**Background**

Panel builders need a hand-operated three-pole fuse switch disconnector for low-voltage distribution boards. It hangs on three horizontal busbars, protects one outgoing cable circuit and lets one person switch it, isolate it and change its fuses. Blown fuses are often noticed late, because a running motor keeps feeding voltage into the dead phase. The unit must therefore report them itself. We expect to make 20,000 a year.

**Goals**

- Make, carry and break 630 A at 690 V AC, 50 Hz, in 35 °C air.
- Close and open with no more than 300 N at the handle.
- When open, isolate both ends of every fuse by at least 8 mm of air.
- Let fuses be changed without tools, away from the live contacts.
- Lock shut, and take a sealing wire.
- Show a blown fuse and its phase, even with a motor running, and signal it through a floating contact. No separate supply is available.

**Constraints**

- Busbars: 60 mm centres, 12 to 30 mm wide, 5 or 10 mm thick. Fitting is from the front, without drilling the bars.
- Fuse links: IEC 60269-2 size 3, 150 mm long, with blades 6 x 32 mm and bodies up to 75 mm square.
- Outgoing cables: 120 to 300 mm², M12 lugs, leaving at the bottom.
- Size: at most 275 mm wide, 340 mm high and 215 mm deep, shut.
- Mass: at most 9 kg with fuses.
- Loss: at most 30 W a pole at 630 A, besides the fuse.
- Insulation: 8 kV impulse, with 8 mm clearance and 14 mm creepage between phases.
- Conditional short-circuit current: 50 kA.
- A 12 mm test finger from the front touches nothing live, open or shut.

The designer's answer:

**Three fuses across three bars**

The fuses set the layout. Stacked one above another, three links take 3 x 150 = 450 mm, well over the 340 mm allowed. Side by side, three 75 mm bodies take 225 mm of the 275 mm width. I choose a pole pitch of 81 mm with barriers 3.4 mm thick, which leaves 77.6 mm for a 75 mm body.

A separate switch in series with fixed fuses would add contacts, and so heat, and would leave the fuses among live parts. I let the fuses be the moving contacts instead: they ride in a front carrier and their blades enter jaws in the base.

The carrier could pull straight out or swing. Each jaw has two leaves, and I plan for 105 N on each, an estimate still to be measured. A blade spreading them over a 10° flare, greased to a friction of 0.15, needs 2 x 105 x (0.18 + 0.15) = 69 N. Six jaws at once need about 415 N, so pushing the carrier straight in fails the 300 N limit. With a hinge at the bottom, the lower blades enter first. The upper three then need 207 N at 173 mm from the hinge, and the lower three still rub with 94 N at 48 mm. At a grip 245 mm out that makes about 165 N. With dry contacts at 0.3 friction it becomes about 250 N.

**Letting go of the lower blade**

The upper blades swing far away; the lower ones barely leave. The hinge lies at 28 mm height and 63 mm in front of the bars. At 60° the nearest corner of the lower blade stands about 10.5 mm in front of the jaw. At 50° it would be about 3.5 mm, short of the 8 mm asked. So 60° is the open stop.

That stop is also where the carrier comes off. Each 10 mm journal has one flat, and its seat opens upward behind a small lip. Only at 60° does the flat clear the lip; the carrier is then lifted 7.3 mm and drawn forward. Fuses are changed in the hand, away from the bars. Each fuse's grip lugs slide into stainless spring holders, and a sprung catch keeps them there.

The upper jaws break the circuit. In front of each I put six steel plates, 1 mm thick at 2.5 mm pitch, with a notch round the blade's path to split and cool the arc. Gas leaves through the top cover, away from the operator. A stored-energy drive would make the speed independent of the hand, but needs springs and latches across three poles. I leave it out and accept a test of slow operation.

**Copper, and a grip on the bars**

I hold the copper to 3.5 A/mm². The feed straps are 62 x 4 mm, 2.5 A/mm², rising to 3.3 beside the largest hole. The terminals are 58 x 4 mm and reach 3.5 beside the M12 hole. Two leaves of 30 x 3 mm also give 3.5 up to their rivets, where the copper beneath shares the current. Doubling straps and terminals to 8 mm would add about 1.6 kg and break the 9 kg limit.

Each strap starts under an upper jaw, turns back at the top and runs down behind the base to its own bar. All three share the same bends; the tails differ in length, and the shortest strap has an extra hole for the clamp screw's head. The adapter's 2.5 mm floor covers a tail where it crosses another phase's bar. A copper foot, 3 mm thick, is welded to the tail and reaches through the adapter to the bar.

To clamp without drilling, a steel hook 26.5 mm high passes the 30 mm gap between the widest bars and drops behind the lower one. An M8 screw draws it forward from the front. Its force at 10 N·m is 10 / (0.2 x 0.008) = 6.25 kN. The screw sits midway between two heel screws and the middle of the hook's 8 mm lap on the bar, so the bar gets half, 3.1 kN. The hook's weakest section, 32 x 7 mm, sees 3,125 x 8.5 / 261 = 102 MPa, which S235 carries. The strap takes the same bending beside its 9 mm hole, 3,125 x 8.5 / 141 = 188 MPa, more than the 180 MPa that half-hard strip guarantees. So its copper must be hard (R290, 250 MPa), also beside the foot's weld, and its bends have to be tried. Moving the nuts on the heel screws suits the hook to 5 or 10 mm bars, but this must be done before hanging the unit.

**Keeping fingers and phases apart**

Touch guards cover the jaws, with blade slots 7.6 mm wide. The jaws start 8 mm behind the faces that the guards' skirts turn to the fuse, and by my estimate the test finger stops about 2 mm short of the leaves. The lower skirt stands 40.5 mm from the fuse's middle. The longest bodies, 76 mm, reach 38 mm down, and 1.25 mm further when the fuse's lugs lie closest together, so a skirt at 38 mm would jam them; here 1.25 mm is left for tolerances. The terminal screws and bolts sit low enough to leave 0.7 mm between the lower jaws and the screw heads, and as much between those and the cable lugs. Guards at both ends have fins that reach back past the bars.

At the adapter's back, creepage from a heel-screw hole to the next bar is only 13.25 mm on the flat. A rib 2 mm high adds 4 mm. In the carrier, the window's side skirts lengthen the way from the holders to the front to about 22 mm.

**Seeing a blown fuse**

Measuring only the load side fails with a motor running, since the motor holds that side up. I tap both ends of every fuse, six leads in all, and let the monitor compare them. It is fed from the same lines through resistors, so it needs no supply. A display names the phase, three keys set it up, and a relay gives the floating signal at a pluggable terminal. An unbroken film covers display and keys, because the circuit is tied to the mains.

**How the pieces are made**

At 20,000 a year, moulds and progressive dies pay. The large housings are PA6-GF30 V0, which insulates, resists flame and leaves no metal case to earth. They get 2.5 mm main walls, mostly 0.5° draft and 1 mm radii in the main inside corners. Slides form the side vents and hinge seats. The window is tinted, transparent flame-retardant polycarbonate.

Straps, terminals and leaves are stamped from ETP copper and silvered. Bends in straps and leaves have an inside radius of one thickness. Springs and fuse holders are stamped from 301 spring steel, taps from phosphor bronze. Hooks are cropped from bar, then drilled and tapped. Screws, rivets, fuses, display, switches and signal connector are bought.

**Order of assembly**

Feet are welded to the straps first, then leaves are riveted to straps and terminals. Bolts and terminals go into the base from the front, straps from behind. The adapter and rear guards close the back with eight screws, and the hooks follow. Then come the terminal nuts, upper touch guard, arc plates, lower touch guard and covers; the top cover keeps the plates in. The carrier receives holders, catches, wired taps, window, lock and monitor, then the fuses, and is hooked in at the open stop.

**Check against the brief**

- 630 A at 690 V, 35 °C: to be tested, both temperature rise and breaking at slow hand speed.
- Handle force: to be tested; I calculate about 165 N greased and 250 N dry, but the spring force is an estimate.
- Open gap: met, about 10.5 mm at the lower blades, the worst place, and 9.4 mm with the fuse at its lowest, against 8 mm.
- Fuse change without tools: met; the carrier lifts off by hand and a button frees each fuse.
- Locking and sealing: provided by a slider under the grip whose knob lines up with a sealing eye; its hold against a 300 N pull is to be tested.
- Fuse monitoring and floating contact: to be tested, including with a motor running; the program draws the board without its resistors and relay, which must be chosen and placed first.
- Busbars: met for both thicknesses and all widths, with the heel nuts set beforehand, as ledges on the bar's top edge keep the hook's lap at 8 mm; the clamp's hold is to be tested.
- M12 lugs: there is room for 22 mm beyond the bolt. That 300 mm² lugs keep within it isn't shown; their drawings must be checked, and the terminal screws moved if they don't. Fuses: missed for the longest bodies, 76 mm. A 75 mm body has 1.3 mm a side between barriers, and the lower skirt clears the longest bodies by 1.25 mm. But the upper skirt stands 153 mm above the hinge, and the body's corner swings up to 152.8 mm. With lugs 4 mm thick and 64.5 mm apart the fuse sits 2.75 mm higher, its corner reaches 155.5 mm, and it jams. Before release the upper skirt must move up by these 2.5 mm and a play still to be worked out, and the upper jaws with it, or the test finger's small margin shrinks. The jaw's spring already ends 0.4 mm below the way of the key for the top busbar's clamp, so a new place for that clamp has to be worked out first. The model doesn't have this change yet. The swing of the longest fuses is then to be tested.
- Size: met, 249 x 306 x 194 mm over the clamp screws and films, within 275 x 340 x 215 mm.
- Mass: met, 8.0 kg with fuses, of 9 kg allowed.
- Loss: to be tested. I estimate 16 W in the longest pole's copper, which leaves 14 W for the joints.
- Insulation: to be tested at 8 kV; there is about 11 mm clearance from a hook to the next bar and about 17 mm creepage at the adapter's back. Creepage is missed on the monitor's board: tabs of neighbouring phases lie 13.7 mm apart, middle to middle, under the 14 mm asked. Slots between them or a wider spacing must be drawn before release.
- 50 kA: to be tested.
- Test finger: to be tested; the margin is small.

Three trade-offs remain. The hand sets the switching speed; if the slow test fails, a stored-energy drive must be added. The unit alone is meant for only IP20 and needs a panel cover for IP40. Cables can leave only at the bottom.

design.py (build123d, millimetres) builds the pieces and their assembly, and ends with product, the parts list, where each made piece names the folder of its shop programs. Its other words: bodies: what moves as one, the first standing still; joins: how the copies of a body hold; joints: a tree, each at 0 in the pose drawn; holds_by: the pair that keeps a setting, or hand, or load; stops: copies that meet at the end of a range; followers: pushed along until they touch; order: each copy with the way it comes from, and how far; show: about six seconds of the product at work; stands: false if it is held, hung or bolted down; mounted: what a wall, door or bench holds; limbs: a latch, tab or flap that bends as part of its piece; yearly: how many are made in a year; spec: the ratings, loads, sizes and flows of such a product; turn: leaves its place by turning; tools: tool points with their payload; harnesses: wires and cables with their ends, holds and runs, cut to length. Part 1 of 2:

FILE: design.py
"""Three-pole NH3 fuse switch disconnector for 60 mm busbars, with electronic fuse monitor."""
from functools import cache
from math import cos, radians, sin, tan

from build123d import *

# Pieces are drawn as they hang: X across, Y up from the bottom edge, Z forward from the busbars' face.
HALF, HEIGHT, DEPTH = 124.7, 306, 192.7
WALL, DRAFT, PLAY = 2.5, 0.5, 0.3
ROOT, SHUT_OFF = 1, 3  # radius of the mouldings' inside corners, and draft of openings where the mould shuts on itself
MID, PITCH = 138, 81
POLES, BARRIERS, SIDES = (-PITCH, 0, PITCH), (-PITCH / 2, PITCH / 2), (-1, 1)

# Fuse link, IEC 60269-2 size 3
FUSE_LENGTH, FUSE_BODY, FUSE_SQUARE, FUSE_BELLY = 150, 68, 70, 13
BLADE_T, BLADE_H, BLADE_Z = 6, 32, 38
LUG_GAP, LUG_T, LUG_NECK, LUG_W, LUG_H = 62, 2.5, 6, 20, 10
LUG_Z, LUG_ROOM = BLADE_Z + 60, (4.3, 11.2)  # the seats take lugs 59.5 to 64.5 apart, up to 4 thick and 11 high
LUGS = [MID + s * (LUG_GAP + LUG_T) / 2 for s in SIDES]

# Current path
BARS = [146 + 60 * k for k in (1, 0, -1)]  # 60 mm busbar system, bars 12 to 30 wide and 5 or 10 thick
BAR_T, BAR_HALF = 10, 15
COPPER, TAIL_Z, PAD_Z = 4, 3, 20
STRAP_W, TERMINAL_W, TURN_Y = 62, 58, 249
STRAP_SCREWS = [(s * 22, 235) for s in SIDES]
CLAMP_Y, CLAMP_HOLE, HEAD_HOLE, KEY_HOLE = 19.5, 9, 14.5, 7
HOOK_T, HOOK_W, HOOK_Y = 7, 40, (7, 33.5)  # passes between two bars, then drops behind the lower one
HEELS, HEEL_L = [(s * 12, 28) for s in SIDES], HOOK_T + BAR_T + TAIL_Z
JAW_W, LEAF_T, FLARE, CONTACT_Z = 30, 3, 10, 58
SKIRTS, SKIRT_T = (40.5, 43), 3
BLADE_SLOT, SLOT_Z, SET_BACK = 7.6, BLADE_Z - 2, 8  # the test finger of IEC 60529 enters such a slot by 7
LOAD_END, FEED_END = (MID + s * (y + SET_BACK) for s, y in zip(SIDES, SKIRTS))
LOAD_JAW, FEED_JAW = LOAD_END - JAW_W / 2, FEED_END + JAW_W / 2
RIVET, RIVET_X, RIVET_Y = 5.1, 20, 7.5
SPRING_T, SPRING_W, SPRING_Z, TANG_W, TANG_L = 1.2, 10, 64, 4, 1
SEAT_W, SEAT_H, SEAT_Z = 2.4, TANG_W + 0.4, SPRING_Z + 0.2
BOLT_Y, BOLT_HOLE, TERMINAL_END = MID - 108.5, 13, 13.5  # M12 cable lug or bar end, with a flat face to 22 beyond the bolt
TRAP_Z = PAD_Z - 7.7
FIXING_X, FIXING_Y, FIXING_HOLE = 21, 55.5, 3.8
PLATE_T, PLATE_W, PLATE_END, PLATE_TIP, PLATE_PLAY = 1, 26, 241, (7, 10), 0.15
PLATES_Z = [76.7 + 2.5 * k for k in range(6)]
ARC_SLOT, SLOT_END = 8.5, 219.5

# Base, adapter, guards and covers
BASE_Y, BACK_Z, FLOOR_Z, RIM_Z, GUARD_Z = (7, 266), 0.5, 14, 92, 73
SIDE_T, FIN_Z, PILOT = 2.7, -20, 3.4
HINGE_Y, HINGE_Z, OPEN, LIFT = 28, 63, 60, 7.3  # at the open stop the carrier is lifted, then drawn forward
JOURNAL, FLAT, SEAT_X, SEAT_END, ARM_X, STOP_Y = 10, 3, (111, 114), 52, (114.5, 118.5), 11
BACK_X, BACK_INSET, BACK_HOLE, LAP = (-116, *BARRIERS, 116), 10, 4.5, 23.5
BACK_SCREWS = [(x, y) for x in BACK_X for y in (BASE_Y[0] + BACK_INSET, BASE_Y[1] - BACK_INSET)]
GUARD_X, GUARD_END = HALF - SIDE_T - 0.2, BASE_Y[1] - MID - 2
GUARD_LATCHES, LATCH_HOLE, LEAN_Z = ((51, 34), (82, 46)), 7, HINGE_Z
COVER_LATCHES, TOP_CATCH, SNAP_PLAY = (82, 20), 255, 0.25
SHELF_Y, LEG_W, PEG_Z = 47, 6, (64, 70)  # bottom cover
DETENT_Y, DETENT_Z = 25, 82
STEP_H, HOOD_H, STEP_Z, APRON_Z, APRON_Y = 30, 35, 74, 98, 38
VENT_ROWS, SCORES = (17.5, 23, 28.5), (14.5, 21.4)

# Carrier
CARRIER_Y, FRONT_Z, CHIN_Z, TRAY_Z, POCKET_Z = (48, 290), 138, 130, 127, 102.5
WINDOW_X, WINDOW_Y, WINDOW_Z, TILT = 100, (53, 215), 137, 2.5
PANE = Plane((0, WINDOW_Y[1], WINDOW_Z), (1, 0, 0), (0, -sin(radians(TILT)), cos(radians(TILT))))
POCKET_ROWS, RIB_X = ((72, 86), (118, 158), (188, WINDOW_Y[1])), 42.5
HUMPS = ((13.4, 110, 126, TRAY_Z), (10.7, 80, 95, TRAY_Z), (6.9, 60, 95, TRAY_Z), (12.4, 62, 96, 116), (15.5, 110, 123, 113))  # widened to be cored round catches and lugs
GRIP_X, GRIP_Y, GRIP_Z, GRIP_SLOTS, LIP_H = 78.5, (235, 265), 124, 33, 6
CLIP_T, CLIP_H, CLIP_Z, HOLDER_X, TAB_X, HOLDER_SLOT, HOLDER_END = 0.5, 16, TRAY_Z - 1, 13.25, 16.7, 6.5, -4.5
TAP_W, TAP_Y, FORK_W, FORK_Y, PUSHER = 12, (-11, 12), 5.2, 1, 4.4
SCREEN_X, SCREEN_Y, SCREEN_Z = PITCH + TAB_X + 0.1, (73, 205), 119
WINDOW_LEGS, WINDOW_CATCH = (80, 199), 109
CATCH_Y, CATCH_Z, CATCH_T, CATCH_ROOT, BUTTON_Y = 71, LUG_Z + LUG_ROOM[1], 2, 75, 91
LOCK_X, LOCK_Y, KNOB, LOCK_TRAVEL, LOCK_RECESS = 66, 223, 4.4, 4, (54.3, 68.7)
SEAL_Z, SEAL_HOLE = FRONT_Z + 1.5, 2
SLIDER_X, SLIDER_Y, SLIDER_Z, GUIDES_X = (46.4, 85.7), 225, (120.5, FRONT_Z - WALL - 0.15), (52.3, 76)
GUIDE_Z, FINGER_Z = SLIDER_Z[0] - 0.15, SLIDER_Z[1] - 7
NUB, NUB_AT, KEEPER_W, KEEPER_Z = 3, (SLIDER_X[1] + 16, SLIDER_Y + 0.8), 5.6, (120, 130.5)
FIXINGS = ((-27, 168), (27, 106))
WIRE_HOLES, WIRE_HOLE = [(x, 168) for x in (-35.5, 23, 31)] + [(x, 106) for x in (-31, -23, 35.5)], 5.5  # one for each tap
LEAD_CLIPS, LANE_Z, LEAD = [(x, 181.5) for x in (-55, 18, 55)] + [(x, 94) for x in (-55, -18, 55)], TRAY_Z - WALL - 2, 1.65  # one for each tap

# Monitor
MONITOR_X, MONITOR_Y, MONITOR_Z = 43, (95, 171), DEPTH + FIN_Z
FILM, FILM_T, FIELD_X, FIELD_Y = (-29, 29, 130, 164), 0.25, (-15.5, 16.5), (133.5, 154.5)
DISPLAY, KEYS = (-7, 144), ((11, 149.5), (11, 138.5), (23, 144))
KEY, KEY_TRAVEL, SWITCH_H, PLUNGER, PLUNGER_H = 9, 0.25, 3.5, 3.5, 6
FRONT_FILM = (-37, 37, 120, 169)
DISPLAY_SIZE, FLANGE_Z = (20, 15, 5), MONITOR_Z - WALL - 0.4
BOARD_X, BOARD_Y, BOARD_Z, BOARD_T = 39, (98.5, 164.4), 163, 1.6
BOARD_SCREWS, BOARD_HOLE = ((-35, 128), (35, 128), (6, 102.5)), 2.4
TAP_PADS = [(-33 + 13.7 * k, 162) for k in (0, 2, 4, 1, 3, 5)]  # flat tabs for the feed sides, then the load sides
SIGNAL_X, SHIELD_W = -17, 34
SIGNAL_W, SIGNAL_H = 17, 15
SWITCH_Z = BOARD_Z + BOARD_T

CUT, LOW = Mode.SUBTRACT, (Align.CENTER, Align.CENTER, Align.MIN)


def span(x0, x1, y0, y1, mode=Mode.ADD):
    """A rectangle between its edges."""
    with Locations(((x0 + x1) / 2, (y0 + y1) / 2)):
        Rectangle(abs(x1 - x0), abs(y1 - y0), mode=mode)


def prism(outline, z0, z1, mode=Mode.ADD, draft=DRAFT):
    """Extrudes an outline from z0 to z1, narrowing by the draft."""
    with BuildPart() as feature:
        extrude(outline, abs(z1 - z0), taper=draft)
    add((feature.part if z1 > z0 else feature.part.mirror(Plane.XY)).translate((0, 0, z0)), mode=mode)


def pad(x0, x1, y0, y1, z0, z1, mode=Mode.ADD, draft=DRAFT):
    """A rectangular rib or pocket."""
    with BuildSketch() as outline:
        span(x0, x1, y0, y1)
    prism(outline.sketch, z0, z1, mode, draft)


def boss(d, z0, z1, mode=Mode.ADD, draft=DRAFT):
    """A round boss or hole."""
    with BuildSketch() as outline:
        Circle(d / 2)
    prism(outline.sketch, z0, z1, mode, draft)


def rail(plane, corners, width, mode=Mode.ADD):
    """A section on a plane, extruded to both sides."""
    with BuildPart() as feature:
        with BuildSketch(plane):
            with BuildLine():
                Polyline(*corners, close=True)
            make_face()
        extrude(amount=width / 2, both=True)
    add(feature.part, mode=mode)


def strip(plane, path, t, radius, width):
    """Bent strip along a centre line, with an inner bend radius."""
    with BuildPart() as feature:
        with BuildSketch(plane):
            with BuildLine():
                FilletPolyline(*path, radius=radius + t / 2)
            trace(line_width=t)
        extrude(amount=width / 2, both=True)
    add(feature.part)


def inside_corners(part):
    """The edges at which two faces meet in a sharp inside corner."""
    seen, corners = {}, ShapeList()
    for face in part.faces():
        for edge in face.edges():
            normal = face.normal_at(edge @ 0.5)
            if normal.cross(seen.setdefault(edge, normal)).dot(edge % 0.5) < -0.5:
                corners.append(edge)
    return corners


def wall_x(z):
    """The inner face of the base's side wall."""
    return HALF - SIDE_T + (z - FLOOR_Z - WALL) * tan(radians(DRAFT))


def barb(plane, x, reach, catch, way, width):
    """A snap's tooth on the face at x, with its ramp toward way."""
    rail(plane, [(x - 1, catch), (reach, catch), (reach, catch + way * 0.6), (x, catch + way * 3), (x - 1, catch + way * 3)], width)


# Centre lines of the bent pieces
def strap_path(bar):
    return [(FEED_END, PAD_Z + COPPER / 2), (TURN_Y, PAD_Z + COPPER / 2), (TURN_Y, TAIL_Z + COPPER / 2), (bar, TAIL_Z + COPPER / 2)]


def flare_x(z, out=0):
    """The middle of a leaf's flare, or a face outside it."""
    return (BLADE_T + LEAF_T) / 2 - 0.02 + (z - CONTACT_Z) * tan(radians(FLARE)) + out / cos(radians(FLARE))


LEAF_Z = PAD_Z + COPPER + LEAF_T / 2
LEAF_PATH = [(RIVET_X + 7.5, LEAF_Z), (6, LEAF_Z), *[(flare_x(z), z) for z in (CONTACT_Z, BLADE_Z + BLADE_H)]]
SPRING_ARM = [(14.5, 17), (14.5, 0), (flare_x(SPRING_Z, LEAF_T / 2) - TANG_L, 0)]
SPRING_PATH = [(-x, y) for x, y in SPRING_ARM[::-1]] + SPRING_ARM
HOLDER_LEG = [(HOLDER_X, LUG_Z - CLIP_T / 2), (HOLDER_X, CLIP_Z + CLIP_T / 2), (TAB_X, CLIP_Z + CLIP_T / 2)]
HOLDER_PATH = [(-x, z) for x, z in HOLDER_LEG[::-1]] + HOLDER_LEG
TAP_PATH = [*[(y, CLIP_Z + CLIP_T / 2) for y in TAP_Y], (TAP_Y[1], 114), *[(y, LUG_Z + LUG_H + CLIP_T / 2) for y in (3.5, -3)]]


def strap_room():
    """The room of a feed strap's pad in the base."""
    with BuildPart() as room:
        pad(-STRAP_W / 2 - 1.5, STRAP_W / 2 + 1.5, FEED_END - 0.5, TURN_Y + COPPER / 2 + 0.5, FLOOR_Z, PAD_Z + COPPER, draft=SHUT_OFF)
        fillet([e for e in room.edges() if e.center().Z > FLOOR_Z + 1], ROOT)
    return room.part


@cache
def make_base():
    top = FLOOR_Z + WALL
    with BuildPart() as base:
        pad(-HALF - 2, HALF + 2, *BASE_Y, FLOOR_Z, RIM_Z)
        pad(-HALF, HALF, 0, HEIGHT, 0, RIM_Z, Mode.INTERSECT, 0)
        pad(-wall_x(RIM_Z), wall_x(RIM_Z), 0, HEIGHT, RIM_Z, top, CUT)
        with Locations([(x, 0) for x in BARRIERS]):
            pad(-1.7, 1.7, *BASE_Y, FLOOR_Z, GUARD_Z)
            pad(-1.7, 1.7, MID - SKIRTS[0] + PLAY, MID + SKIRTS[1] - PLAY, FLOOR_Z, POCKET_Z - WALL - 0.5)
        # Hinge channel: its end wall stops the open carrier; the seat in its inner wall opens upward, away from the jaws' push and the hand's pull
        pad(SEAT_X[0] - 0.3, SEAT_X[1] + 0.3, BASE_Y[0], SEAT_END, FLOOR_Z, RIM_Z)
        pad(SEAT_X[0], HALF - 1, BASE_Y[0], STOP_Y, FLOOR_Z, RIM_Z)
        split(bisect_by=Plane.YZ)
        fillet(inside_corners(base.part).filter_by_position(Axis.X, PITCH, HALF), ROOT)
        with Locations((0, HINGE_Y + LIFT)):
            pad(SEAT_X[0] - 1, SEAT_X[1] + 1, -JOURNAL / 2 - 0.5, JOURNAL / 2 + 0.5, RIM_Z, HINGE_Z - FLAT - 0.45, CUT)
        with BuildSketch(Plane.YZ.offset(HALF)):
            with Locations((HINGE_Y, HINGE_Z)):
                Circle(JOURNAL / 2 + 0.2)
        extrude(amount=SEAT_X[0] - 1 - HALF, mode=CUT)
        # Side wall: vents, latch holes and grooves
        with BuildSketch(Plane.YZ.offset(HALF)):
            with Locations((MID, 51)):
                with GridLocations(0, 11.5, 1, 5):
                    Rectangle(90, 5.5)
                with Locations((0, 11.5), (0, -23)):
                    Rectangle(30, 6, mode=CUT)
                with Locations((0, 11.5), (0, -23)), GridLocations(8, 0, 3, 1):
                    Circle(1.5)
            with Locations([(MID + s * y, z) for y, z in GUARD_LATCHES for s in SIDES]):
                Circle(LATCH_HOLE / 2)
            with Locations((2 * MID - HINGE_Y, HINGE_Z), (2 * MID - HINGE_Y, 29), (HINGE_Y, 29)):
                Circle(JOURNAL / 2 + 0.2)
            with Locations([(TOP_CATCH - 7.5, z) for z in COVER_LATCHES] + [(HINGE_Y + 1, COVER_LATCHES[0])]):
                Rectangle(15, 5)
            with Locations([(y, DETENT_Z) for y in (MID - DETENT_Y, MID + DETENT_Y, TOP_CATCH + 5)]):
                Rectangle(6, 4)
            span(0, BASE_Y[0] + 3.3, PEG_Z[0] - 0.2, PEG_Z[1] + 0.2)
        extrude(amount=-SIDE_T - 0.1, mode=CUT)
        with BuildSketch(Plane.YZ.offset(HALF)):
            span(MID + 47, MID + 48.5, 18, 87)
            for s in SIDES:
                span(MID + s * 52, MID + s * 125, 17.5, 21)
                span(MID + s * 81.4, MID + s * 82.6, 20, 40)
                with Locations((MID + s * 87, DETENT_Z + 2)), GridLocations(4.5, 0, 2, 1):
                    Rectangle(2.5, 4)
        extrude(amount=-0.8, mode=CUT)
        mirror(about=Plane.YZ)
        for x, bar in zip(POLES, BARS):
            # Hood that seats the feed strap, ledges on its tail, key hole of the busbar clamp
            seat, side, covered = PAD_Z + COPPER, STRAP_W / 2 + 3.8, bar + CLAMP_Y > FEED_END
            with Locations((x, 0)):
                pad(-side, side, FEED_END + JAW_W + PLAY, TURN_Y + COPPER / 2 + 3, top, seat + WALL)
                with Locations(STRAP_SCREWS):
                    boss(4.3, seat + WALL, seat, CUT)
                for s in () if covered else SIDES:
                    pad(s * (STRAP_W / 2 - 3), s * (STRAP_W / 2 - 0.8), bar + 1, FEED_END - 2, FLOOR_Z, TAIL_Z + COPPER)
            with Locations((x, bar + CLAMP_Y)):
                if not covered:
                    boss(KEY_HOLE + 3.4, top, PAD_Z)
                boss(KEY_HOLE, seat + WALL, FLOOR_Z, CUT)
        # Keeper of the lock slider: an eye on the barrier, just behind the carrier's front
        with Locations((BARRIERS[1], SLIDER_Y)):
            pad(-2.2, 2.2, -7.2, 7.2, FLOOR_Z, KEEPER_Z[1] + 4)
            pad(-3, 3, -KEEPER_W / 2, KEEPER_W / 2, *KEEPER_Z, CUT, 0)
        # Terminal seats, traps for the bolts' heads and screw bosses
        with Locations([(x, BOLT_Y) for x in POLES]):
            boss(25.5, top, PAD_Z)
            boss(25.5, FLOOR_Z, TRAP_Z - WALL)
            with BuildSketch(mode=Mode.PRIVATE) as head:
                RegularPolygon(9.25, 6, major_radius=False)
            prism(head.sketch, PAD_Z, TRAP_Z, CUT)
        with Locations([(x, 0) for x in POLES]):
            pad(-1, 1, FIXING_Y, LOAD_END, top, PAD_Z)
        with Locations([(x + s * FIXING_X, FIXING_Y) for x in POLES for s in SIDES]):
            boss(7.5, top, PAD_Z)
            boss(7.5, FLOOR_Z, 8)
            boss(2.8, PAD_Z, 10.2, CUT, 0)
        with Locations(BACK_SCREWS):
            boss(8.4, FLOOR_Z, TAIL_Z)
            boss(PILOT, TAIL_Z, FLOOR_Z + 0.6, CUT, 0)
        for z in (FLOOR_Z, top):
            fillet(inside_corners(base.part).filter_by_position(Axis.Z, z - 0.1, z + 0.1), ROOT)
        with Locations([(x, 0) for x in POLES]):
            add(strap_room(), mode=CUT)
    return base.part


@cache
def make_adapter():
    with BuildPart() as tray:
        pad(-HALF, HALF, *BASE_Y, FLOOR_Z, BACK_Z)
        pad(WALL - HALF, HALF - WALL, BASE_Y[0] + WALL, BASE_Y[1] - WALL, FLOOR_Z, TAIL_Z, CUT)
        with Locations([(x, 0) for x in BARRIERS]):
            pad(-1.1, 1.1, BOLT_Y - 4.5, TURN_Y + 1, TAIL_Z, FLOOR_Z)
        with Locations(list(zip(POLES, BARS))):  # cheeks that guide the hook, ledges that hang on the bar's edge, and a creepage rib toward the next bar
            for s in SIDES:
                pad(s * (HOOK_W / 2 + PLAY), s * (HOOK_W / 2 + 3.3), BAR_HALF + WALL, HOOK_Y[1] + 1, BACK_Z, FIN_Z)
            fillet(inside_corners(tray.part), ROOT)
            for s in SIDES:
                pad(s * 33, s * 38, BAR_HALF, BAR_HALF + WALL, BACK_Z, -5)
            pad(-35, 35, 33, 35, BACK_Z, -1.5)
        with BuildSketch():  # openings for feet, heels and screws
            with Locations(list(zip(POLES, BARS))):
                span(-STRAP_W / 2 - 1, STRAP_W / 2 + 1, -1, BAR_HALF + 1)
                with Locations(HEELS):
                    Circle(3.75)
                with Locations((0, CLAMP_Y)):
                    Circle(5.5)
            with Locations(BACK_SCREWS):
                Circle(BACK_HOLE / 2)
        extrude(amount=TAIL_Z, mode=CUT)
    return tray.part


def rear_guard(height, fin, ears):
    """Reach-round guard, with Y outward from the base's end."""
    back, lap = BACK_Z - WALL, -LAP
    with BuildPart() as guard:
        with BuildSketch(mode=Mode.PRIVATE) as outline:
            span(-HALF, HALF, 0, height)
            for s in SIDES if ears else ():
                Polygon(*[(s * x, height + y) for x, y in [(HALF - 14, 0), (HALF, 0), (HALF, ears), (HALF - 6, ears)]][::s], align=None)
        prism(outline.sketch, BACK_Z, FLOOR_Z - PLAY)
        with BuildSketch(mode=Mode.PRIVATE) as plate:
            add(outline.sketch)
            span(-HALF, HALF, lap, 0)
        prism(plate.sketch, BACK_Z, back)
        with BuildSketch(mode=Mode.PRIVATE) as room:
            add(plate.sketch)
            offset(amount=-WALL + 0.2, kind=Kind.INTERSECTION)
        prism(room.sketch, FLOOR_Z - PLAY, BACK_Z, CUT)
        pad(-HALF, HALF, fin - WALL, fin, BACK_Z, FIN_Z)
        for s in SIDES:
            with BuildPart(mode=Mode.PRIVATE) as gusset:
                pad(s * HALF, s * (HALF - WALL), lap, fin, BACK_Z, FIN_Z)
                rail(Plane.YZ, [(lap, back), (fin, back), (fin, FIN_Z), (fin - 5, FIN_Z)], 2 * HALF, Mode.INTERSECT)
            add(gusset.part)
        fillet([e for e in inside_corners(guard.part) if e.length > 3], ROOT)
        with Locations([(x, -BACK_INSET) for x in BACK_X]):
            boss(BACK_HOLE, back, BACK_Z, CUT, 0)
        if ears:
            with Locations([(x + s * row, 0) for x in POLES for row in VENT_ROWS for s in SIDES]):
                pad(-1.1, 1.1, height - WALL - 1, height + 1, FLOOR_Z, 3, CUT)
    return guard.part


@cache
def make_upper_rear_guard():
    return rear_guard(HOOD_H, -15, HEIGHT - BASE_Y[1] - HOOD_H)


@cache
def make_lower_rear_guard():
    return rear_guard(BASE_Y[0], -15, 0)


def vents(z):
    """Three fields of slots for air."""
    with BuildPart() as slots:
        with BuildSketch(Plane.XY.offset(z)):
            with Locations([(x, -42.5) for x in POLES]):
                with GridLocations(0, 4, 1, 13):
                    Rectangle(28, 1.8)
                with Locations([(s * row, 0) for row in VENT_ROWS for s in SIDES]), GridLocations(0, 17.5, 1, 3):
                    Rectangle(2.2, 14.5)
        extrude(amount=-WALL)
    add(slots.part, mode=CUT)


def hoods(w):
    """The top cover's outside, set in by w; Z is up from the base's end and -Y is forward."""
    rear = -FLOOR_Z + 2 * w
    with BuildPart() as body:
        pad(w - HALF, HALF - w, w + PLAY - RIM_Z, rear, 0, STEP_H - w)
        for x0, x1 in ((-HALF, BARRIERS[0] - 2), (BARRIERS[0] + 2, BARRIERS[1] - 2), (BARRIERS[1] + 2, HALF)):
            pad(x0 + w, x1 - w, w - STEP_Z, rear, 0, HOOD_H - w)
        if not w:
            fronts = [e for e in body.edges().filter_by(Axis.X) if e.center().Y < -60 and e.center().Z > STEP_H - 1]
            fillet([e for e in fronts if e.center().Y < -STEP_Z - 9 or e.center().Z > HOOD_H - 1], 2)
    return body.part


@cache
def make_top_cover():
    with BuildPart() as cover:
        add(hoods(0))
        add(hoods(WALL), mode=CUT)
        fillet([e for e in inside_corners(cover.part) if e.length > 3], ROOT)
        with Locations([(x, 0) for x in BARRIERS]):
            pad(-1.1, 1.1, 1 - RIM_Z, -FLOOR_Z - 1, STEP_H - 1, 0)
        with Locations([(x, 0) for x in POLES]):  # fins that keep the arc plates in their chutes
            pad(-1.4, 1.4, 1 - RIM_Z, -PLATES_Z[0] + 0.5, STEP_H - 1, PLATE_END + 0.4 - BASE_Y[1])
        fillet([e for e in inside_corners(cover.part) if e.length > 3], ROOT)
        vents(HOOD_H)
        with BuildSketch(Plane.XY.offset(STEP_H)):
            for x in POLES:
                span(x - 29, x + 29, -STEP_Z - 9, -STEP_Z)
                span(x - 28, x + 28, -STEP_Z - 8, -STEP_Z, CUT)
                Polygon(*[(x + u, -STEP_Z - v) for u, v in ((-18, 0), (-6, 6), (6, 6), (18, 0), (15.8, 0), (5.8, 5), (-5.8, 5), (-15.8, 0))], align=None)
            with Locations([(x, -STEP_Z - 7) for x in BARRIERS]):
                Rectangle(2.5, 10)
        extrude(amount=1, both=True, mode=CUT)
        with BuildSketch(Plane.XY.offset(HOOD_H)):
            with Locations([(s * x, -22) for x in (46.5, 116) for s in SIDES]):
                Rectangle(2, 6)
        extrude(amount=-1, mode=CUT)
        with Locations([(x + s * row, -STEP_Z) for x in POLES for row in VENT_ROWS[::2] for s in SIDES]):  # the fields' outlines run over the step
            pad(-0.5, 0.5, -1, 7, HOOD_H, HOOD_H - 1, CUT, 0)
            pad(-0.5, 0.5, -1, 0.8, HOOD_H, STEP_H - 0.8, CUT, 0)
        catch = TOP_CATCH - BASE_Y[1] - SNAP_PLAY
        for z, roof in zip(COVER_LATCHES, (STEP_H, HOOD_H)):  # snap legs
            x = wall_x(z) - 0.1
            with Locations(Pos(0, -z), Pos(0, -z) * Rot(Z=180)):
                pad(x - 1.7, x + 1, -2.4, 2.4, roof - 1, 0)
                rail(Plane.XZ, [(x - 1.4, 0), (x, 0), (x, catch - 3), (x - 1.2, catch - 3)], 4.2)
                barb(Plane.XZ, x, x + 0.7, catch, -1, 4.2)
    return cover.part


def cable_room():
    """The hollow of the bottom cover."""
    with BuildPart() as room:
        pad(WALL - HALF, HALF - WALL, WALL - STEP_Z, 0, 0, BASE_Y[0] - WALL, draft=SHUT_OFF)
        fillet([e for e in room.edges() if e.center().Z > 1], ROOT)
    return room.part


@cache
def make_bottom_cover():
    """Z is down from the base's end and -Y is forward."""
    low, apron = BASE_Y[0], SEAT_X[0] - 1
    with BuildPart() as cover:
        pad(-HALF, HALF, -RIM_Z, -FLOOR_Z, 0, WALL, draft=0)
        pad(-HALF, HALF, -STEP_Z, -FLOOR_Z, 0, low)
        add(cable_room(), mode=CUT)
        pad(-apron, apron, -APRON_Z, -RIM_Z, 0, WALL, draft=0)
        chamfer(cover.edges().filter_by(Axis.X).group_by(Axis.Y)[0].sort_by(Axis.Z)[-1], 1.5)
        pad(-apron, apron, -APRON_Z, WALL - APRON_Z, 0, low - APRON_Y)
        for s in SIDES:
            pad(s * apron, s * (apron - WALL), -APRON_Z, -87, 0, low - APRON_Y)
        pad(-104, -102, -APRON_Z, 1.2 - APRON_Z, WALL, 0, CUT, 0)
        # A shelf covers the bolts, tongues hook over the rear guard, pegs sit in the side walls
        pad(-apron, apron, -GUARD_Z - PLAY - WALL, -GUARD_Z - PLAY, 0, low + PLAY - SHELF_Y)
        with Locations([(x, -FLOOR_Z) for x in BACK_X]):
            pad(-4, 4, -6, 4, low - WALL, low - WALL - 2)
        x, catch = apron + 0.2, low - SEAT_END + 0.35
        for s in SIDES:
            rail(Plane.YZ.offset(s * (HALF - WALL / 2)), [(-PEG_Z[0], 0), (-PEG_Z[1], 0), (0.8 - PEG_Z[1], -3), (-0.1 - PEG_Z[0], -3)], WALL)
        # The legs snap behind the hinge walls and are pressed in from the front, with the carrier off
        with Locations(Pos(0, -COVER_LATCHES[0]), Pos(0, -COVER_LATCHES[0]) * Rot(Z=180)):
            rail(Plane.XZ, [(x - 3.2, 0), (x, 0), (x, catch), (x + 2.6, catch), (x + 2.6, catch - 2), (x, catch - 8), (x - 1.6, catch - 8)], LEG_W)
        fillet([e for e in inside_corners(cover.part) if e.length > 3 and abs(e.center().X) < apron and e.center().Y < -GUARD_Z], ROOT)
        vents(low)
        with Locations([(x + s * score, 0) for x in POLES for s in SIDES for score in SCORES]):  # the fields break out from the rear edge for cables or bars
            pad(-0.9, 0.9, 6 - STEP_Z, 0, low, low - 1.6, CUT)
    return cover.part


def blade_slot(skirt, end):
    """Narrows toward the floor and ends just behind the blade."""
    with BuildPart() as slot:
        pad(-BLADE_SLOT / 2, BLADE_SLOT / 2, skirt - 1, end, GUARD_Z + WALL, SLOT_Z)
    return slot.part


def touch_guard(skirt, length, slot_end, latches):
    # Plate and skirts over three jaws, with Y outward from the fuses' middle
    with BuildPart() as guard:
        pad(-GUARD_X, GUARD_X, skirt, length, GUARD_Z, GUARD_Z + WALL, draft=0)
        with Locations([(x, 0) for x in POLES]):
            pad(-37.5, 37.5, skirt, skirt + SKIRT_T, GUARD_Z, FLOOR_Z + WALL + 0.5)
            add(blade_slot(skirt, slot_end), mode=CUT)
        with Locations([(x, 0) for x in BARRIERS]):
            pad(-1.1, 1.1, skirt, length, GUARD_Z + WALL, RIM_Z)
        for y, z in latches:
            catch = z + LATCH_HOLE / 2 - SNAP_PLAY + 0.05
            with BuildPart(mode=Mode.PRIVATE) as tooth:  # its back follows the round latch hole
                barb(Plane.XZ, GUARD_X, wall_x(z) + 0.8, catch, -1, 5.6)
                with Locations((0, 0, z)):
                    Cylinder(LATCH_HOLE / 2 - SNAP_PLAY, 2 * HALF, rotation=(0, 90, 0), mode=Mode.INTERSECT)
            with Locations(Pos(0, y), Pos(0, y) * Rot(Z=180)):
                rail(Plane.XZ, [(GUARD_X - 3.4, GUARD_Z), (GUARD_X, GUARD_Z), (GUARD_X, catch - 3), (GUARD_X - 2.4, catch - 3)], 5.6)
                add(tooth.part)
    return guard.part


@cache
def make_upper_touch_guard():
    face, skirt, end = GUARD_Z + WALL, SKIRTS[1], PLATE_END - MID
    with BuildPart() as guard:
        add(touch_guard(skirt, GUARD_END, SLOT_END - MID, GUARD_LATCHES))
        # Arc chutes: two cheeks, and two combs that space the plates; the lower comb's horns lead the blade in
        with Locations([(x, 0) for x in POLES]):
            for s in SIDES:
                cheek = s * (PLATE_W / 2 + 3.2)
                pad(cheek - s * 2.2, cheek, skirt, end, GUARD_Z, RIM_Z)
                pad(s * BLADE_SLOT / 2, cheek, skirt, skirt + WALL, GUARD_Z, RIM_Z + 4)
                rail(Plane.XZ.offset(-skirt), [(s * x, RIM_Z + z) for x, z in ((3.5, -3), (7, 4), (3.5, 4))], 2 * WALL, CUT)
                pad(s * (PLATE_W / 2 - 3), cheek, end - WALL, end, GUARD_Z, RIM_Z)
        fillet([e for e in inside_corners(guard.part) if GUARD_Z - 1 < e.center().Z < RIM_Z - 1 and e.center().Y > skirt + 2], ROOT)
        with Locations([(x, 0, z) for x in POLES for z in PLATES_Z]):
            pad(-PLATE_W / 2 - PLATE_PLAY, PLATE_W / 2 + PLATE_PLAY, end - 4, end + 1, -PLATE_PLAY, PLATE_T + PLATE_PLAY, CUT, 0)
            for s in SIDES:
                pad(s * (PLATE_TIP[0] - PLAY), s * (PLATE_TIP[1] + PLAY), skirt - 1, skirt + 4, -PLATE_PLAY, PLATE_T + PLATE_PLAY, CUT, 0)
        # Ways for the lock's keeper and for the key of the top busbar's clamp
        with Locations((BARRIERS[1], SLIDER_Y - MID)):
            pad(-2.4, 2.4, -7.3, 7.3, RIM_Z, GUARD_Z, CUT)
        with Locations((POLES[0], BARS[0] + CLAMP_Y - MID)):
            boss(KEY_HOLE, face, GUARD_Z, CUT)
    return guard.part


def funnels(w):
    """Ridges beside the lower slots that lead in a blade up to 6 off centre, set in by w."""
    face, middle, length = GUARD_Z + WALL, 66, 36
    section = [(BLADE_SLOT / 2 + w, face - w), (BLADE_SLOT / 2 + 0.05 + w, face + 2 - w / 4), (9 + 0.6 * w, face + 13 - w), (14.8 - w, face + 13 - w), (15 - w, face - w)]
    with BuildPart() as ridges:
        with Locations([Pos(x, middle) * Rot(Z=turn) for x in POLES for turn in (0, 180)]):
            rail(Plane.XZ, section, length)
        pad(-HALF, HALF, middle - length / 2 + w, middle + length / 2 - w, GUARD_Z, RIM_Z, Mode.INTERSECT)
        if w:
            fillet([e for e in ridges.edges() if e.center().Z > GUARD_Z + 1], ROOT)
    return ridges.part


@cache
def make_lower_touch_guard():  # ends above the terminal bolts, so that a socket reaches them
    near, end, face = SKIRTS[0], MID - SHELF_Y, GUARD_Z + WALL
    with BuildPart() as guard:
        add(touch_guard(near, end, FUSE_LENGTH / 2 + 5, GUARD_LATCHES[:1]))
        pad(-105, 105, end - 2.2, end, face, RIM_Z - 4)
        add(funnels(0))
        fillet([e for e in inside_corners(guard.part) if e.center().Z > GUARD_Z - 1 and e.length > 5], ROOT)
        add(funnels(WALL), mode=CUT)
        for x in POLES:  # the skirt leans away where the largest body swings past it
            rail(Plane.YZ.offset(x), [(near - 1, LEAN_Z), (near, LEAN_Z), (near + 1.2, face), (near - 1, face)], 76, CUT)
        for s in SIDES:  # room for the carrier's arms
            pad(s * (SEAT_X[0] - 1), s * HALF, 70, end, GUARD_Z, face, CUT, 0)
    return guard.part


def feed_strap(bar):
    # The pad is screwed to the base's hood, and the tail lies between the floor and the adapter
    with BuildPart() as strap:
        strip(Plane.YZ, strap_path(bar), COPPER, COPPER, STRAP_W)
        with Locations(STRAP_SCREWS):
            boss(4, PAD_Z, BLADE_Z, CUT, 0)
        with Locations((0, FEED_JAW)), GridLocations(2 * RIVET_X, 2 * RIVET_Y, 2, 2):
            boss(RIVET, PAD_Z, BLADE_Z, CUT, 0)
        with Locations((0, bar + CLAMP_Y)):
            boss(CLAMP_HOLE, 0, FLOOR_Z, CUT, 0)
            if bar + CLAMP_Y > FEED_END:
                boss(HEAD_HOLE, PAD_Z, BLADE_Z, CUT, 0)
    return strap.part


def make_short_strap():
    return feed_strap(BARS[0])


def make_middle_strap():
    return feed_strap(BARS[1])


def make_long_strap():
    return feed_strap(BARS[2])


def make_contact_foot():  # welded to the strap's tail; reaches through the adapter to the busbar
    with BuildPart() as foot:
        pad(-STRAP_W / 2, STRAP_W / 2, 0, BAR_HALF, 0, TAIL_Z, draft=0)
    return foot.part


def make_terminal():
    with BuildPart() as terminal:
        with BuildSketch(Plane.XY.offset(PAD_Z)):
            span(-TERMINAL_W / 2, TERMINAL_W / 2, TERMINAL_END, LOAD_END)
            with Locations((0, BOLT_Y)):
                Circle(BOLT_HOLE / 2, mode=CUT)
            with Locations([(s * FIXING_X, FIXING_Y) for s in SIDES]):
                Circle(FIXING_HOLE / 2, mode=CUT)
            with Locations((0, LOAD_JAW)), GridLocations(2 * RIVET_X, 2 * RIVET_Y, 2, 2):
                Circle(RIVET / 2, mode=CUT)
        extrude(amount=COPPER)
    return terminal.part


@cache
def make_jaw_leaf():  # unstressed with the blade in; the spring's seat lies beyond the contact line, out of the current's way
    with BuildPart() as leaf:
        strip(Plane.XZ, LEAF_PATH, LEAF_T, LEAF_T, JAW_W)
        with Locations([(RIVET_X, s * RIVET_Y) for s in SIDES]):
            boss(RIVET, PAD_Z, BLADE_Z, CUT, 0)
        with Locations((flare_x(SEAT_Z), 0, SEAT_Z)):
            Box(2 * LEAF_T, SEAT_W, SEAT_H, rotation=(0, FLARE, 0), mode=CUT)
    return leaf.part


def make_jaw_spring():  # a C round the blade's tip; its tangs sit in the leaves, its shoulders press each with 105 N on the greased blade
    with BuildPart() as spring:
        strip(Plane.XY, SPRING_PATH, SPRING_T, 4 * SPRING_T, SPRING_W)
        for s in SIDES:
            shoulder = [(flare_x(SPRING_Z + z, LEAF_T / 2), z) for z in (s * TANG_W / 2, s * SPRING_W)]
            rail(Plane.XZ, shoulder + [(-x, z) for x, z in shoulder[::-1]], 2 * SPRING_T, CUT)
    return spring.part


def make_busbar_hook():
    # The clamp screw draws it against the bar. The heel screws are run home: on the hook for bars 10 thick, with their nuts under their heads for 5
    with BuildPart() as hook:
        with BuildSketch(Plane.XY.offset(-BAR_T)):
            span(-HOOK_W / 2, HOOK_W / 2, *HOOK_Y)
            for places, thread in (([(0, CLAMP_Y)], 8), (HEELS, 6)):
                with Locations(places):
                    Circle(thread / 2, mode=CUT)
        extrude(amount=-HOOK_T)
    return hook.part


PLATE_FOOT = MID + SKIRTS[1] + WALL
PLATE_HALF = [(1, SLOT_END), (ARC_SLOT / 2, SLOT_END - 3.5), (ARC_SLOT / 2, PLATE_FOOT), (PLATE_TIP[0], PLATE_FOOT), (PLATE_TIP[0], PLATE_FOOT - 2),
              (PLATE_TIP[1], PLATE_FOOT - 2), (PLATE_TIP[1], PLATE_FOOT), (PLATE_W / 2, PLATE_FOOT), (PLATE_W / 2, PLATE_END)]
PLATE_OUTLINE = PLATE_HALF + [(-x, y) for x, y in PLATE_HALF[::-1]]


def make_arc_plate():  # its notch closes just beyond the blade's tip; the hole passes the clamp's key
    with BuildPart() as plate:
        with BuildSketch():
            Polygon(*PLATE_OUTLINE, align=None)
            with Locations((0, BARS[0] + CLAMP_Y)):
                Circle(KEY_HOLE / 2, mode=CUT)
        extrude(amount=PLATE_T)
    return plate.part


@cache
def carrier_body(w):
    """The carrier's outside, set in by w."""
    (y0, y1), lean = CARRIER_Y, (FRONT_Z - RIM_Z) * tan(radians(DRAFT))
    with BuildPart() as body:
        with BuildSketch(Plane.YZ) as side:
            with BuildLine():
                Polyline((y0 + w + lean, CHIN_Z - w), (y0 + w, RIM_Z), (y1 - w, RIM_Z), (y1 - w - lean, FRONT_Z - w), (WINDOW_Y[1], FRONT_Z - w))
                TangentArc((WINDOW_Y[1], FRONT_Z - w), (y0 + w + lean, CHIN_Z - w), tangent=(-1, 0))
            make_face()
            fillet(side.vertices().sort_by_distance((y0, CHIN_Z))[0], 10 - w)
        extrude(amount=HALF, both=True)
        pad(w - HALF, HALF - w, 0, HEIGHT, RIM_Z, FRONT_Z, Mode.INTERSECT)
        fillet([e for e in body.edges() if abs(e.center().X) > 100 and e.center().Z > RIM_Z + 1 and e.center().Y < y1 - 9], 3.5 - w)
        # Window recess and the pockets between the holder rows; their floors are flat
        mouth = w + (FRONT_Z - TRAY_Z) * tan(radians(DRAFT))
        pad(-WINDOW_X - mouth, WINDOW_X + mouth, 0, WINDOW_Y[1] + mouth, FRONT_Z, TRAY_Z - w, CUT)
        for low, high in POCKET_ROWS:
            pad(-WINDOW_X - w, WINDOW_X + w, low - w, high + w, TRAY_Z, POCKET_Z - w, CUT)
        with Locations([(x, 0) for x in POLES]):
            for half, low, high, top in HUMPS:
                pad(w - half, half - w, low + w, high - w, POCKET_Z - w, top - w)
        for s in () if w else SIDES:
            pad(s * RIB_X - 1.5, s * RIB_X + 1.5, POCKET_ROWS[0][0] - 1, WINDOW_Y[1] + 1, POCKET_Z, TRAY_Z)
        with Locations([(x + s * 11.5, 0) for x in (-73, 0, 73) for s in SIDES]):
            pad(w - 7.5, 7.5 - w, 194 + w, WINDOW_Y[1] + 2 * w + 1, POCKET_Z - w, 119 - w)
        if w:
            fillet([min(body.edges(), key=lambda e: (e.center() - (s * WINDOW_X, WINDOW_Y[1], SCREEN_Z)).length) for s in SIDES], 2 * ROOT)
        for s in SIDES:  # grooves for the window's skirts
            pad(s * (SCREEN_X - PLAY - w), s * (WINDOW_X + w), *SCREEN_Y, TRAY_Z, SCREEN_Z - PLAY - w, CUT)
        # Finger recess: convex cheeks, and a convex slope down to a flat floor
        low, high, half = GRIP_Y[0] - w, GRIP_Y[1] + w, GRIP_X + w
        back = [(GRIP_Y[0] + 9 - w, 104 - w), (y1, 99 - w)]
        with BuildPart(mode=CUT) as recess:
            with BuildSketch(Plane.XZ):
                with BuildLine():
                    crest, brink = (114, FRONT_Z - w + 0.2), (half - 0.5, TRAY_Z - w * 0.8)
                    TangentArc(crest, brink, tangent=(-1, 0))
                    Polyline(brink, (half - 0.9, RIM_Z), (0, RIM_Z), (0, DEPTH), (crest[0], DEPTH), crest)
                make_face()
                mirror(about=Plane.YZ)
            extrude(amount=-HEIGHT)
            with BuildSketch(Plane.YZ) as floor:
                with BuildLine():
                    RadiusArc((low, FRONT_Z), back[0], 85)
                    Polyline(*back, (y1, 110), (high - 0.3, 110), (high, FRONT_Z), (low, FRONT_Z))
                make_face()
                fillet(floor.vertices().sort_by_distance(back[0])[0], 1.5 * ROOT + w)
            extrude(amount=HALF, both=True, mode=Mode.INTERSECT)
            if not w:
                fillet([e for e in recess.edges() if abs(e.center().X) > 1 and e.center().Y < back[0][0] + 1], ROOT)
        # Passage behind the grip
        with BuildPart(mode=CUT):
            rail(Plane.XY, [(-half, y1), (half, y1), (half - 0.3, high - 1), (0.3 - half, high - 1)], 2 * DEPTH)
            rail(Plane.YZ, [*back, (y1, GRIP_Z + 6 * w), (back[0][0], GRIP_Z + 6 * w - 0.5)], 2 * HALF, Mode.INTERSECT)
        if not w:
            with Locations([(x, y) for x in POLES for y in LUGS]):
                pad(-TAB_X - 0.2, TAB_X + 0.2, -CLIP_H / 2 - 0.2, CLIP_H / 2 + 0.2, TRAY_Z, CLIP_Z, CUT, 0)
                pad(-TAP_W / 2 - 0.2, TAP_W / 2 + 0.2, TAP_Y[0] - 0.2, 0, TRAY_Z, CLIP_Z, CUT, 0)
            with Locations([(x, 0) for x in POLES]):
                pad(-14, 14, 90, 92, TRAY_Z, CLIP_Z, CUT, 0)
                pad(-8, 8, 82.5, 87.5, TRAY_Z, CLIP_Z, CUT, 0)
                pad(-8, 8, 120.5, 123.5, TRAY_Z, CLIP_Z, CUT, 0)
            pad(*LOCK_RECESS, LOCK_Y - 3.3, LOCK_Y + 3.3, FRONT_Z, FRONT_Z - 1.2, CUT, 0)
    return body.part


def pane_z(y, behind=0):
    """The window's front face, or a plane behind it."""
    return WINDOW_Z - (WINDOW_Y[1] - y) * tan(radians(TILT)) - behind


def shut(y, z):
    """Where a point of the open carrier lies when it is shut."""
    y, z, turn = y - HINGE_Y, z - HINGE_Z, radians(OPEN)
    return HINGE_Y + y * cos(turn) + z * sin(turn), HINGE_Z + z * cos(turn) - y * sin(turn)


ARM_OUTLINE = [(HINGE_Y - 7, HINGE_Z + 5.5), (HINGE_Y + 3, HINGE_Z - 8.4), (CARRIER_Y[0], HINGE_Z - 1), (70, RIM_Z), (70, CHIN_Z), (56, CHIN_Z - 1), (51.5, 125),
               (CARRIER_Y[0] + 1, 115), (CARRIER_Y[0] + 1, RIM_Z), shut(STOP_Y, RIM_Z - 1), shut(STOP_Y, 85)]
SHOULDER = [shut(BASE_Y[0] + 0.5, RIM_Z), shut(STOP_Y - 0.3, RIM_Z), (CARRIER_Y[0] + 1, RIM_Z + 0.5), (CARRIER_Y[0] + 1, RIM_Z + 9)]
ARM_PARTING = Plane((0, *SHOULDER[0]), (1, 0, 0), (0, -cos(radians(SHUT_OFF)), sin(radians(SHUT_OFF))))  # the arms' draft turns here


def seal_pin(x):
    """The way of a sealing wire."""
    with BuildPart() as pin:
        with Locations(Plane.ZX.offset(WINDOW_Y[1])), Locations((SEAL_Z, x)):
            boss(SEAL_HOLE, 0, 110, draft=0)
    return pin.part


def carrier_notches():
    """Notches for the bottom cover's apron and the window's barbs."""
    with BuildPart() as notches:
        pad(-SEAT_X[0] - 0.4, SEAT_X[0] + 0.4, CARRIER_Y[0] - 1, CARRIER_Y[0] + 4, RIM_Z, APRON_Z + 4, draft=SHUT_OFF)
        with Locations([(s * (WINDOW_X + 1), y) for s in SIDES for y in WINDOW_LEGS]):
            pad(-2, 2, -LEG_W / 2 - 1, LEG_W / 2 + 1, POCKET_Z - WALL, WINDOW_CATCH + 0.1, draft=SHUT_OFF)
    return notches.part


@cache
def make_carrier():
    y0, y1 = CARRIER_Y
    inner = TRAY_Z - WALL
    with BuildPart() as carrier:
        add(carrier_body(0))
        add(carrier_body(WALL), mode=CUT)
        pad(-122, 122, y1 - WALL, y1 + LIP_H, RIM_Z, RIM_Z + WALL, draft=0)
        # The holders' shallow seats and the grip's small steps stay square
        corners = inside_corners(carrier.part).filter_by_position(Axis.Z, RIM_Z + 2, FRONT_Z - 2)
        fillet([e for e in corners if abs(e.center().Z - CLIP_Z) > 1.2 and not GRIP_Y[0] < e.center().Y < GRIP_Y[1] + 2], ROOT)
        add(carrier_notches(), mode=CUT)
        # Core slots of the grip
        with BuildPart(mode=Mode.PRIVATE) as slots:
            with GridLocations(4.7, 0, GRIP_SLOTS, 1):
                pad(-1.45, 1.45, GRIP_Z + 2, FRONT_Z - 2.2, -y1, -GRIP_Y[1] - WALL)
            fillet(slots.edges().filter_by(Axis.Y).group_by(Axis.Z)[-1], ROOT)
        add(slots.part.rotate(Axis.X, 90), mode=CUT)
        # Hinge arms: the shoulders beside them are the open stop, and only there does a journal's flat pass the lip of its seat
        with BuildPart(mode=Mode.PRIVATE) as arm:
            with BuildSketch(Plane.YZ.offset(ARM_X[0] - 1)):
                with Locations((HINGE_Y, HINGE_Z)):
                    Circle(9)
                Polygon(*ARM_OUTLINE, align=None)
            extrude(amount=6)
            with BuildPart(mode=Mode.INTERSECT):
                for z in (FLOOR_Z, FRONT_Z):
                    pad(ARM_X[0] - 0.2, ARM_X[1] + 0.2, 0, y0, HINGE_Z, z)
                split(bisect_by=ARM_PARTING)
                pad(ARM_X[0] - 0.25, ARM_X[1] + 0.25, SHOULDER[0][0] - 4, MID, FRONT_Z, 50)
            for x0, x1 in ((SEAT_X[0] + 0.5, ARM_X[0] - 0.5), (ARM_X[1] + 1, HALF - 0.7)):
                with BuildPart():
                    rail(Plane.YZ, SHOULDER, 2 * HALF)
                    pad(x0, x1, 0, MID, RIM_Z, FRONT_Z, Mode.INTERSECT)
            with BuildSketch(Plane.YZ.offset(SEAT_X[0])):
                with Locations(Pos(HINGE_Y, HINGE_Z) * Rot(Z=-OPEN)):
                    Circle(JOURNAL / 2)
                    span(-JOURNAL, JOURNAL, -JOURNAL, -FLAT, CUT)
            extrude(amount=6)
            with BuildSketch(Plane.YZ.offset(ARM_X[1] + 1)):
                with Locations((HINGE_Y, HINGE_Z)):
                    Circle(1.7)
            extrude(amount=-7, mode=CUT)
            mirror(about=Plane.YZ)
        add(arm.part)
        # Detents that click into the base's side walls
        x = wall_x(DETENT_Z) - 0.1
        with Locations(Pos(0, MID + DETENT_Y), Pos(0, MID + DETENT_Y) * Rot(Z=180)):
            pad(x - 1.8, x + 1, -2.5, 2.5, CHIN_Z + 5, RIM_Z)
            rail(Plane.XZ, [(x - 1.4, RIM_Z), (x, RIM_Z), (x, DETENT_Z + 2.1), (x + 0.7, DETENT_Z + 1.2), (x, DETENT_Z - 1.5), (x - 1.2, DETENT_Z - 1.5)], 4.2)
        # Flutes and finger pads on the sides
        with BuildPart(mode=CUT):
            with BuildSketch(Plane.YZ.offset(HALF)):
                for low, high in ((54, 107), (121, 252), (266, 286)):
                    with Locations([(0, 101 + 10.5 * k) for k in range(3)]):
                        span(low, high, -3, 3)
                with Locations((114, 113), (259, 113)), GridLocations(0, 9, 1, 4):
                    Rectangle(5.5, 6.5)
            extrude(amount=-1)
            mirror(about=Plane.YZ)
        # Openings for the holders; clips and bosses
        with Locations([(x, y) for x in POLES for y in LUGS]):
            pad(-HOLDER_X - 1.9, HOLDER_X + 1.9, -CLIP_H / 2 - 0.2, CLIP_H / 2 + 0.2, CLIP_Z, SCREEN_Z - 3, CUT, 0)
            pad(-TAP_W / 2 - PLAY, TAP_W / 2 + PLAY, 0, TAP_Y[1] + 1, TRAY_Z, inner, CUT, 0)
        # Ribs push the fuses home by their lugs, and a step locates the lower lug alone
        with Locations([(x, LUGS[0]) for x in POLES]):
            pad(-PUSHER / 2, PUSHER / 2, HOLDER_END + 0.2, 0.15 - LUG_T / 2, CLIP_Z, LUG_Z + 5)
        for y, reach in zip(LUGS, (124.5, 186.5)):
            with Locations([(x, y) for x in POLES]):
                pad(-PUSHER / 2, PUSHER / 2, HOLDER_END + 0.2, reach - y, CLIP_Z, CATCH_Z)
                pad(-PUSHER / 2, PUSHER / 2, FORK_Y + 0.2, TAP_Y[1] + 1, CLIP_Z, TRAY_Z, draft=0)
        with Locations(FIXINGS):
            boss(3.2, TRAY_Z, inner, CUT, 0)
        with Locations(WIRE_HOLES):
            boss(WIRE_HOLE, TRAY_Z, inner, CUT, 0)
        with Locations(LEAD_CLIPS):
            pad(-1.1, 1.1, -2.6, 2.6, inner, LANE_Z - 2)
            pad(-2, 2, 0.1 - LEAD / 2, LEAD / 2 - 0.1, LANE_Z - 2, LANE_Z + LEAD / 2, CUT, 0)
        with Locations([(x, CATCH_Y) for x in POLES]):
            boss(6, inner, CATCH_Z + CATCH_T)
            boss(2.4, CATCH_Z + CATCH_T, inner, CUT, 0)
        with Locations([(x, BUTTON_Y) for x in POLES]):  # stops behind the catches' buttons
            boss(4, CLIP_Z - 0.5, CATCH_Z + CATCH_T + 1.8)
        # Lock: slot for the knob, and an eye that lines up with the locked knob's for a sealing wire
        with Locations((LOCK_X - LOCK_TRAVEL, LOCK_Y)):
            pad(-KNOB / 2 - 0.1, KNOB / 2 + LOCK_TRAVEL + 0.1, -KNOB / 2 - PLAY, KNOB / 2 + PLAY, FRONT_Z, FRONT_Z - WALL, CUT, 0)
            pad(-KNOB / 2, KNOB / 2, -KNOB / 2 - WALL, -KNOB / 2 - 0.5, FRONT_Z - 1.2, SEAL_Z + KNOB / 2)
        add(seal_pin(LOCK_X - LOCK_TRAVEL), mode=CUT)
        with Locations([(x, SLIDER_Y) for x in GUIDES_X]):  # guide posts
            boss(6, FRONT_Z - WALL, GUIDE_Z)
            boss(2.5, GUIDE_Z, FRONT_Z - WALL, CUT)
        with Locations((NUB_AT[0] - LOCK_TRAVEL / 2, NUB_AT[1] + 2.25)):  # the slider's finger clicks past this pin
            boss(NUB, FRONT_Z - WALL, FINGER_Z)
    return carrier.part


LEG_PLACES = [Pos(0, y) * Rot(Z=turn) for y in WINDOW_LEGS for turn in (0, 180)]
LEG_SIDE = [(LEG_W / 2 + (z - WINDOW_CATCH) * tan(radians(SHUT_OFF)), z) for z in (WINDOW_CATCH - 3, WINDOW_Z)]


def leg_reliefs():
    """The room in front of the window's barbs."""
    with BuildPart() as reliefs:
        with Locations(LEG_PLACES):
            half = LEG_SIDE[1][0] + 0.05
            pad(WINDOW_X - 4, WINDOW_X + 4, -half, half, WINDOW_Z, WINDOW_CATCH, draft=SHUT_OFF)
        pad(0.35 - WINDOW_X, WINDOW_X - 0.35, 0, HEIGHT, WINDOW_CATCH, WINDOW_Z, CUT)
    return reliefs.part

@cache
def make_window():
    edge = WINDOW_X - PLAY
    with BuildPart() as window:
        with Locations([(x, y) for x in POLES for y in LUGS]):  # ribs that keep holders and taps down and the holders' legs apart
            pad(-TAB_X + 1, TAB_X - 1, -0.9, 0.9, WINDOW_Z, CLIP_Z + CLIP_T)
            pad(-0.9, 0.9, TAP_Y[0], 0, WINDOW_Z, CLIP_Z + CLIP_T)
            for s in SIDES:
                pad(s * (HOLDER_X - 2.6), s * (HOLDER_X - 0.4), -0.9, 0.9, WINDOW_Z, CLIP_Z - 4)
        for s in SIDES:
            pad(s * SCREEN_X, s * edge, *SCREEN_Y, WINDOW_Z, SCREEN_Z)
        with BuildPart(mode=Mode.PRIVATE) as leg:  # snap legs
            rail(Plane.XZ, [(edge - 1.8, WINDOW_Z), (edge, WINDOW_Z), (edge, WINDOW_CATCH - 3), (edge - 1.4, WINDOW_CATCH - 3)], 2 * LEG_W)
            barb(Plane.XZ, edge, edge + 0.8, WINDOW_CATCH, -1, 2 * LEG_W)
            rail(Plane.YZ, LEG_SIDE + [(-y, z) for y, z in LEG_SIDE[::-1]], 2 * HALF, Mode.INTERSECT)
        with Locations(LEG_PLACES):
            add(leg.part)
        with Locations(FIXINGS):
            boss(7, WINDOW_Z, TRAY_Z)
        split(bisect_by=PANE.offset(-1), keep=Keep.BOTTOM)
        with BuildSketch(PANE):
            span(-edge, edge, -WINDOW_Y[1], -PLAY)
        extrude(amount=-WALL)
        split(bisect_by=Plane.ZX.offset(WINDOW_Y[0]))
        add(leg_reliefs(), mode=CUT)
        with Locations(FIXINGS):
            boss(3.2, TRAY_Z, WINDOW_Z, CUT, 0)
        with Locations(WIRE_HOLES):
            boss(WIRE_HOLE, TRAY_Z, WINDOW_Z, CUT, 0)
    return window.part


def make_fuse_holder():
    with BuildPart() as holder:
        strip(Plane.XZ, HOLDER_PATH, CLIP_T, 4 * CLIP_T, CLIP_H)
        pad(-HOLDER_SLOT / 2, HOLDER_SLOT / 2, HOLDER_END, CLIP_H, LUG_Z - 1, LUG_Z + 1, CUT, 0)
    return holder.part


def make_voltage_tap():  # its two prongs turn back and press on the lug's head, wherever that lies in the holder
    with BuildPart() as tap:
        strip(Plane.YZ, TAP_PATH, CLIP_T, 2 * CLIP_T, TAP_W)
        pad(-FORK_W / 2, FORK_W / 2, FORK_Y, CLIP_H, LUG_Z, TRAY_Z, CUT, 0)
        pad(-FORK_W / 2, FORK_W / 2, TAP_Y[0], FORK_Y, LUG_Z, CLIP_Z - 1, CUT, 0)
    return tap.part
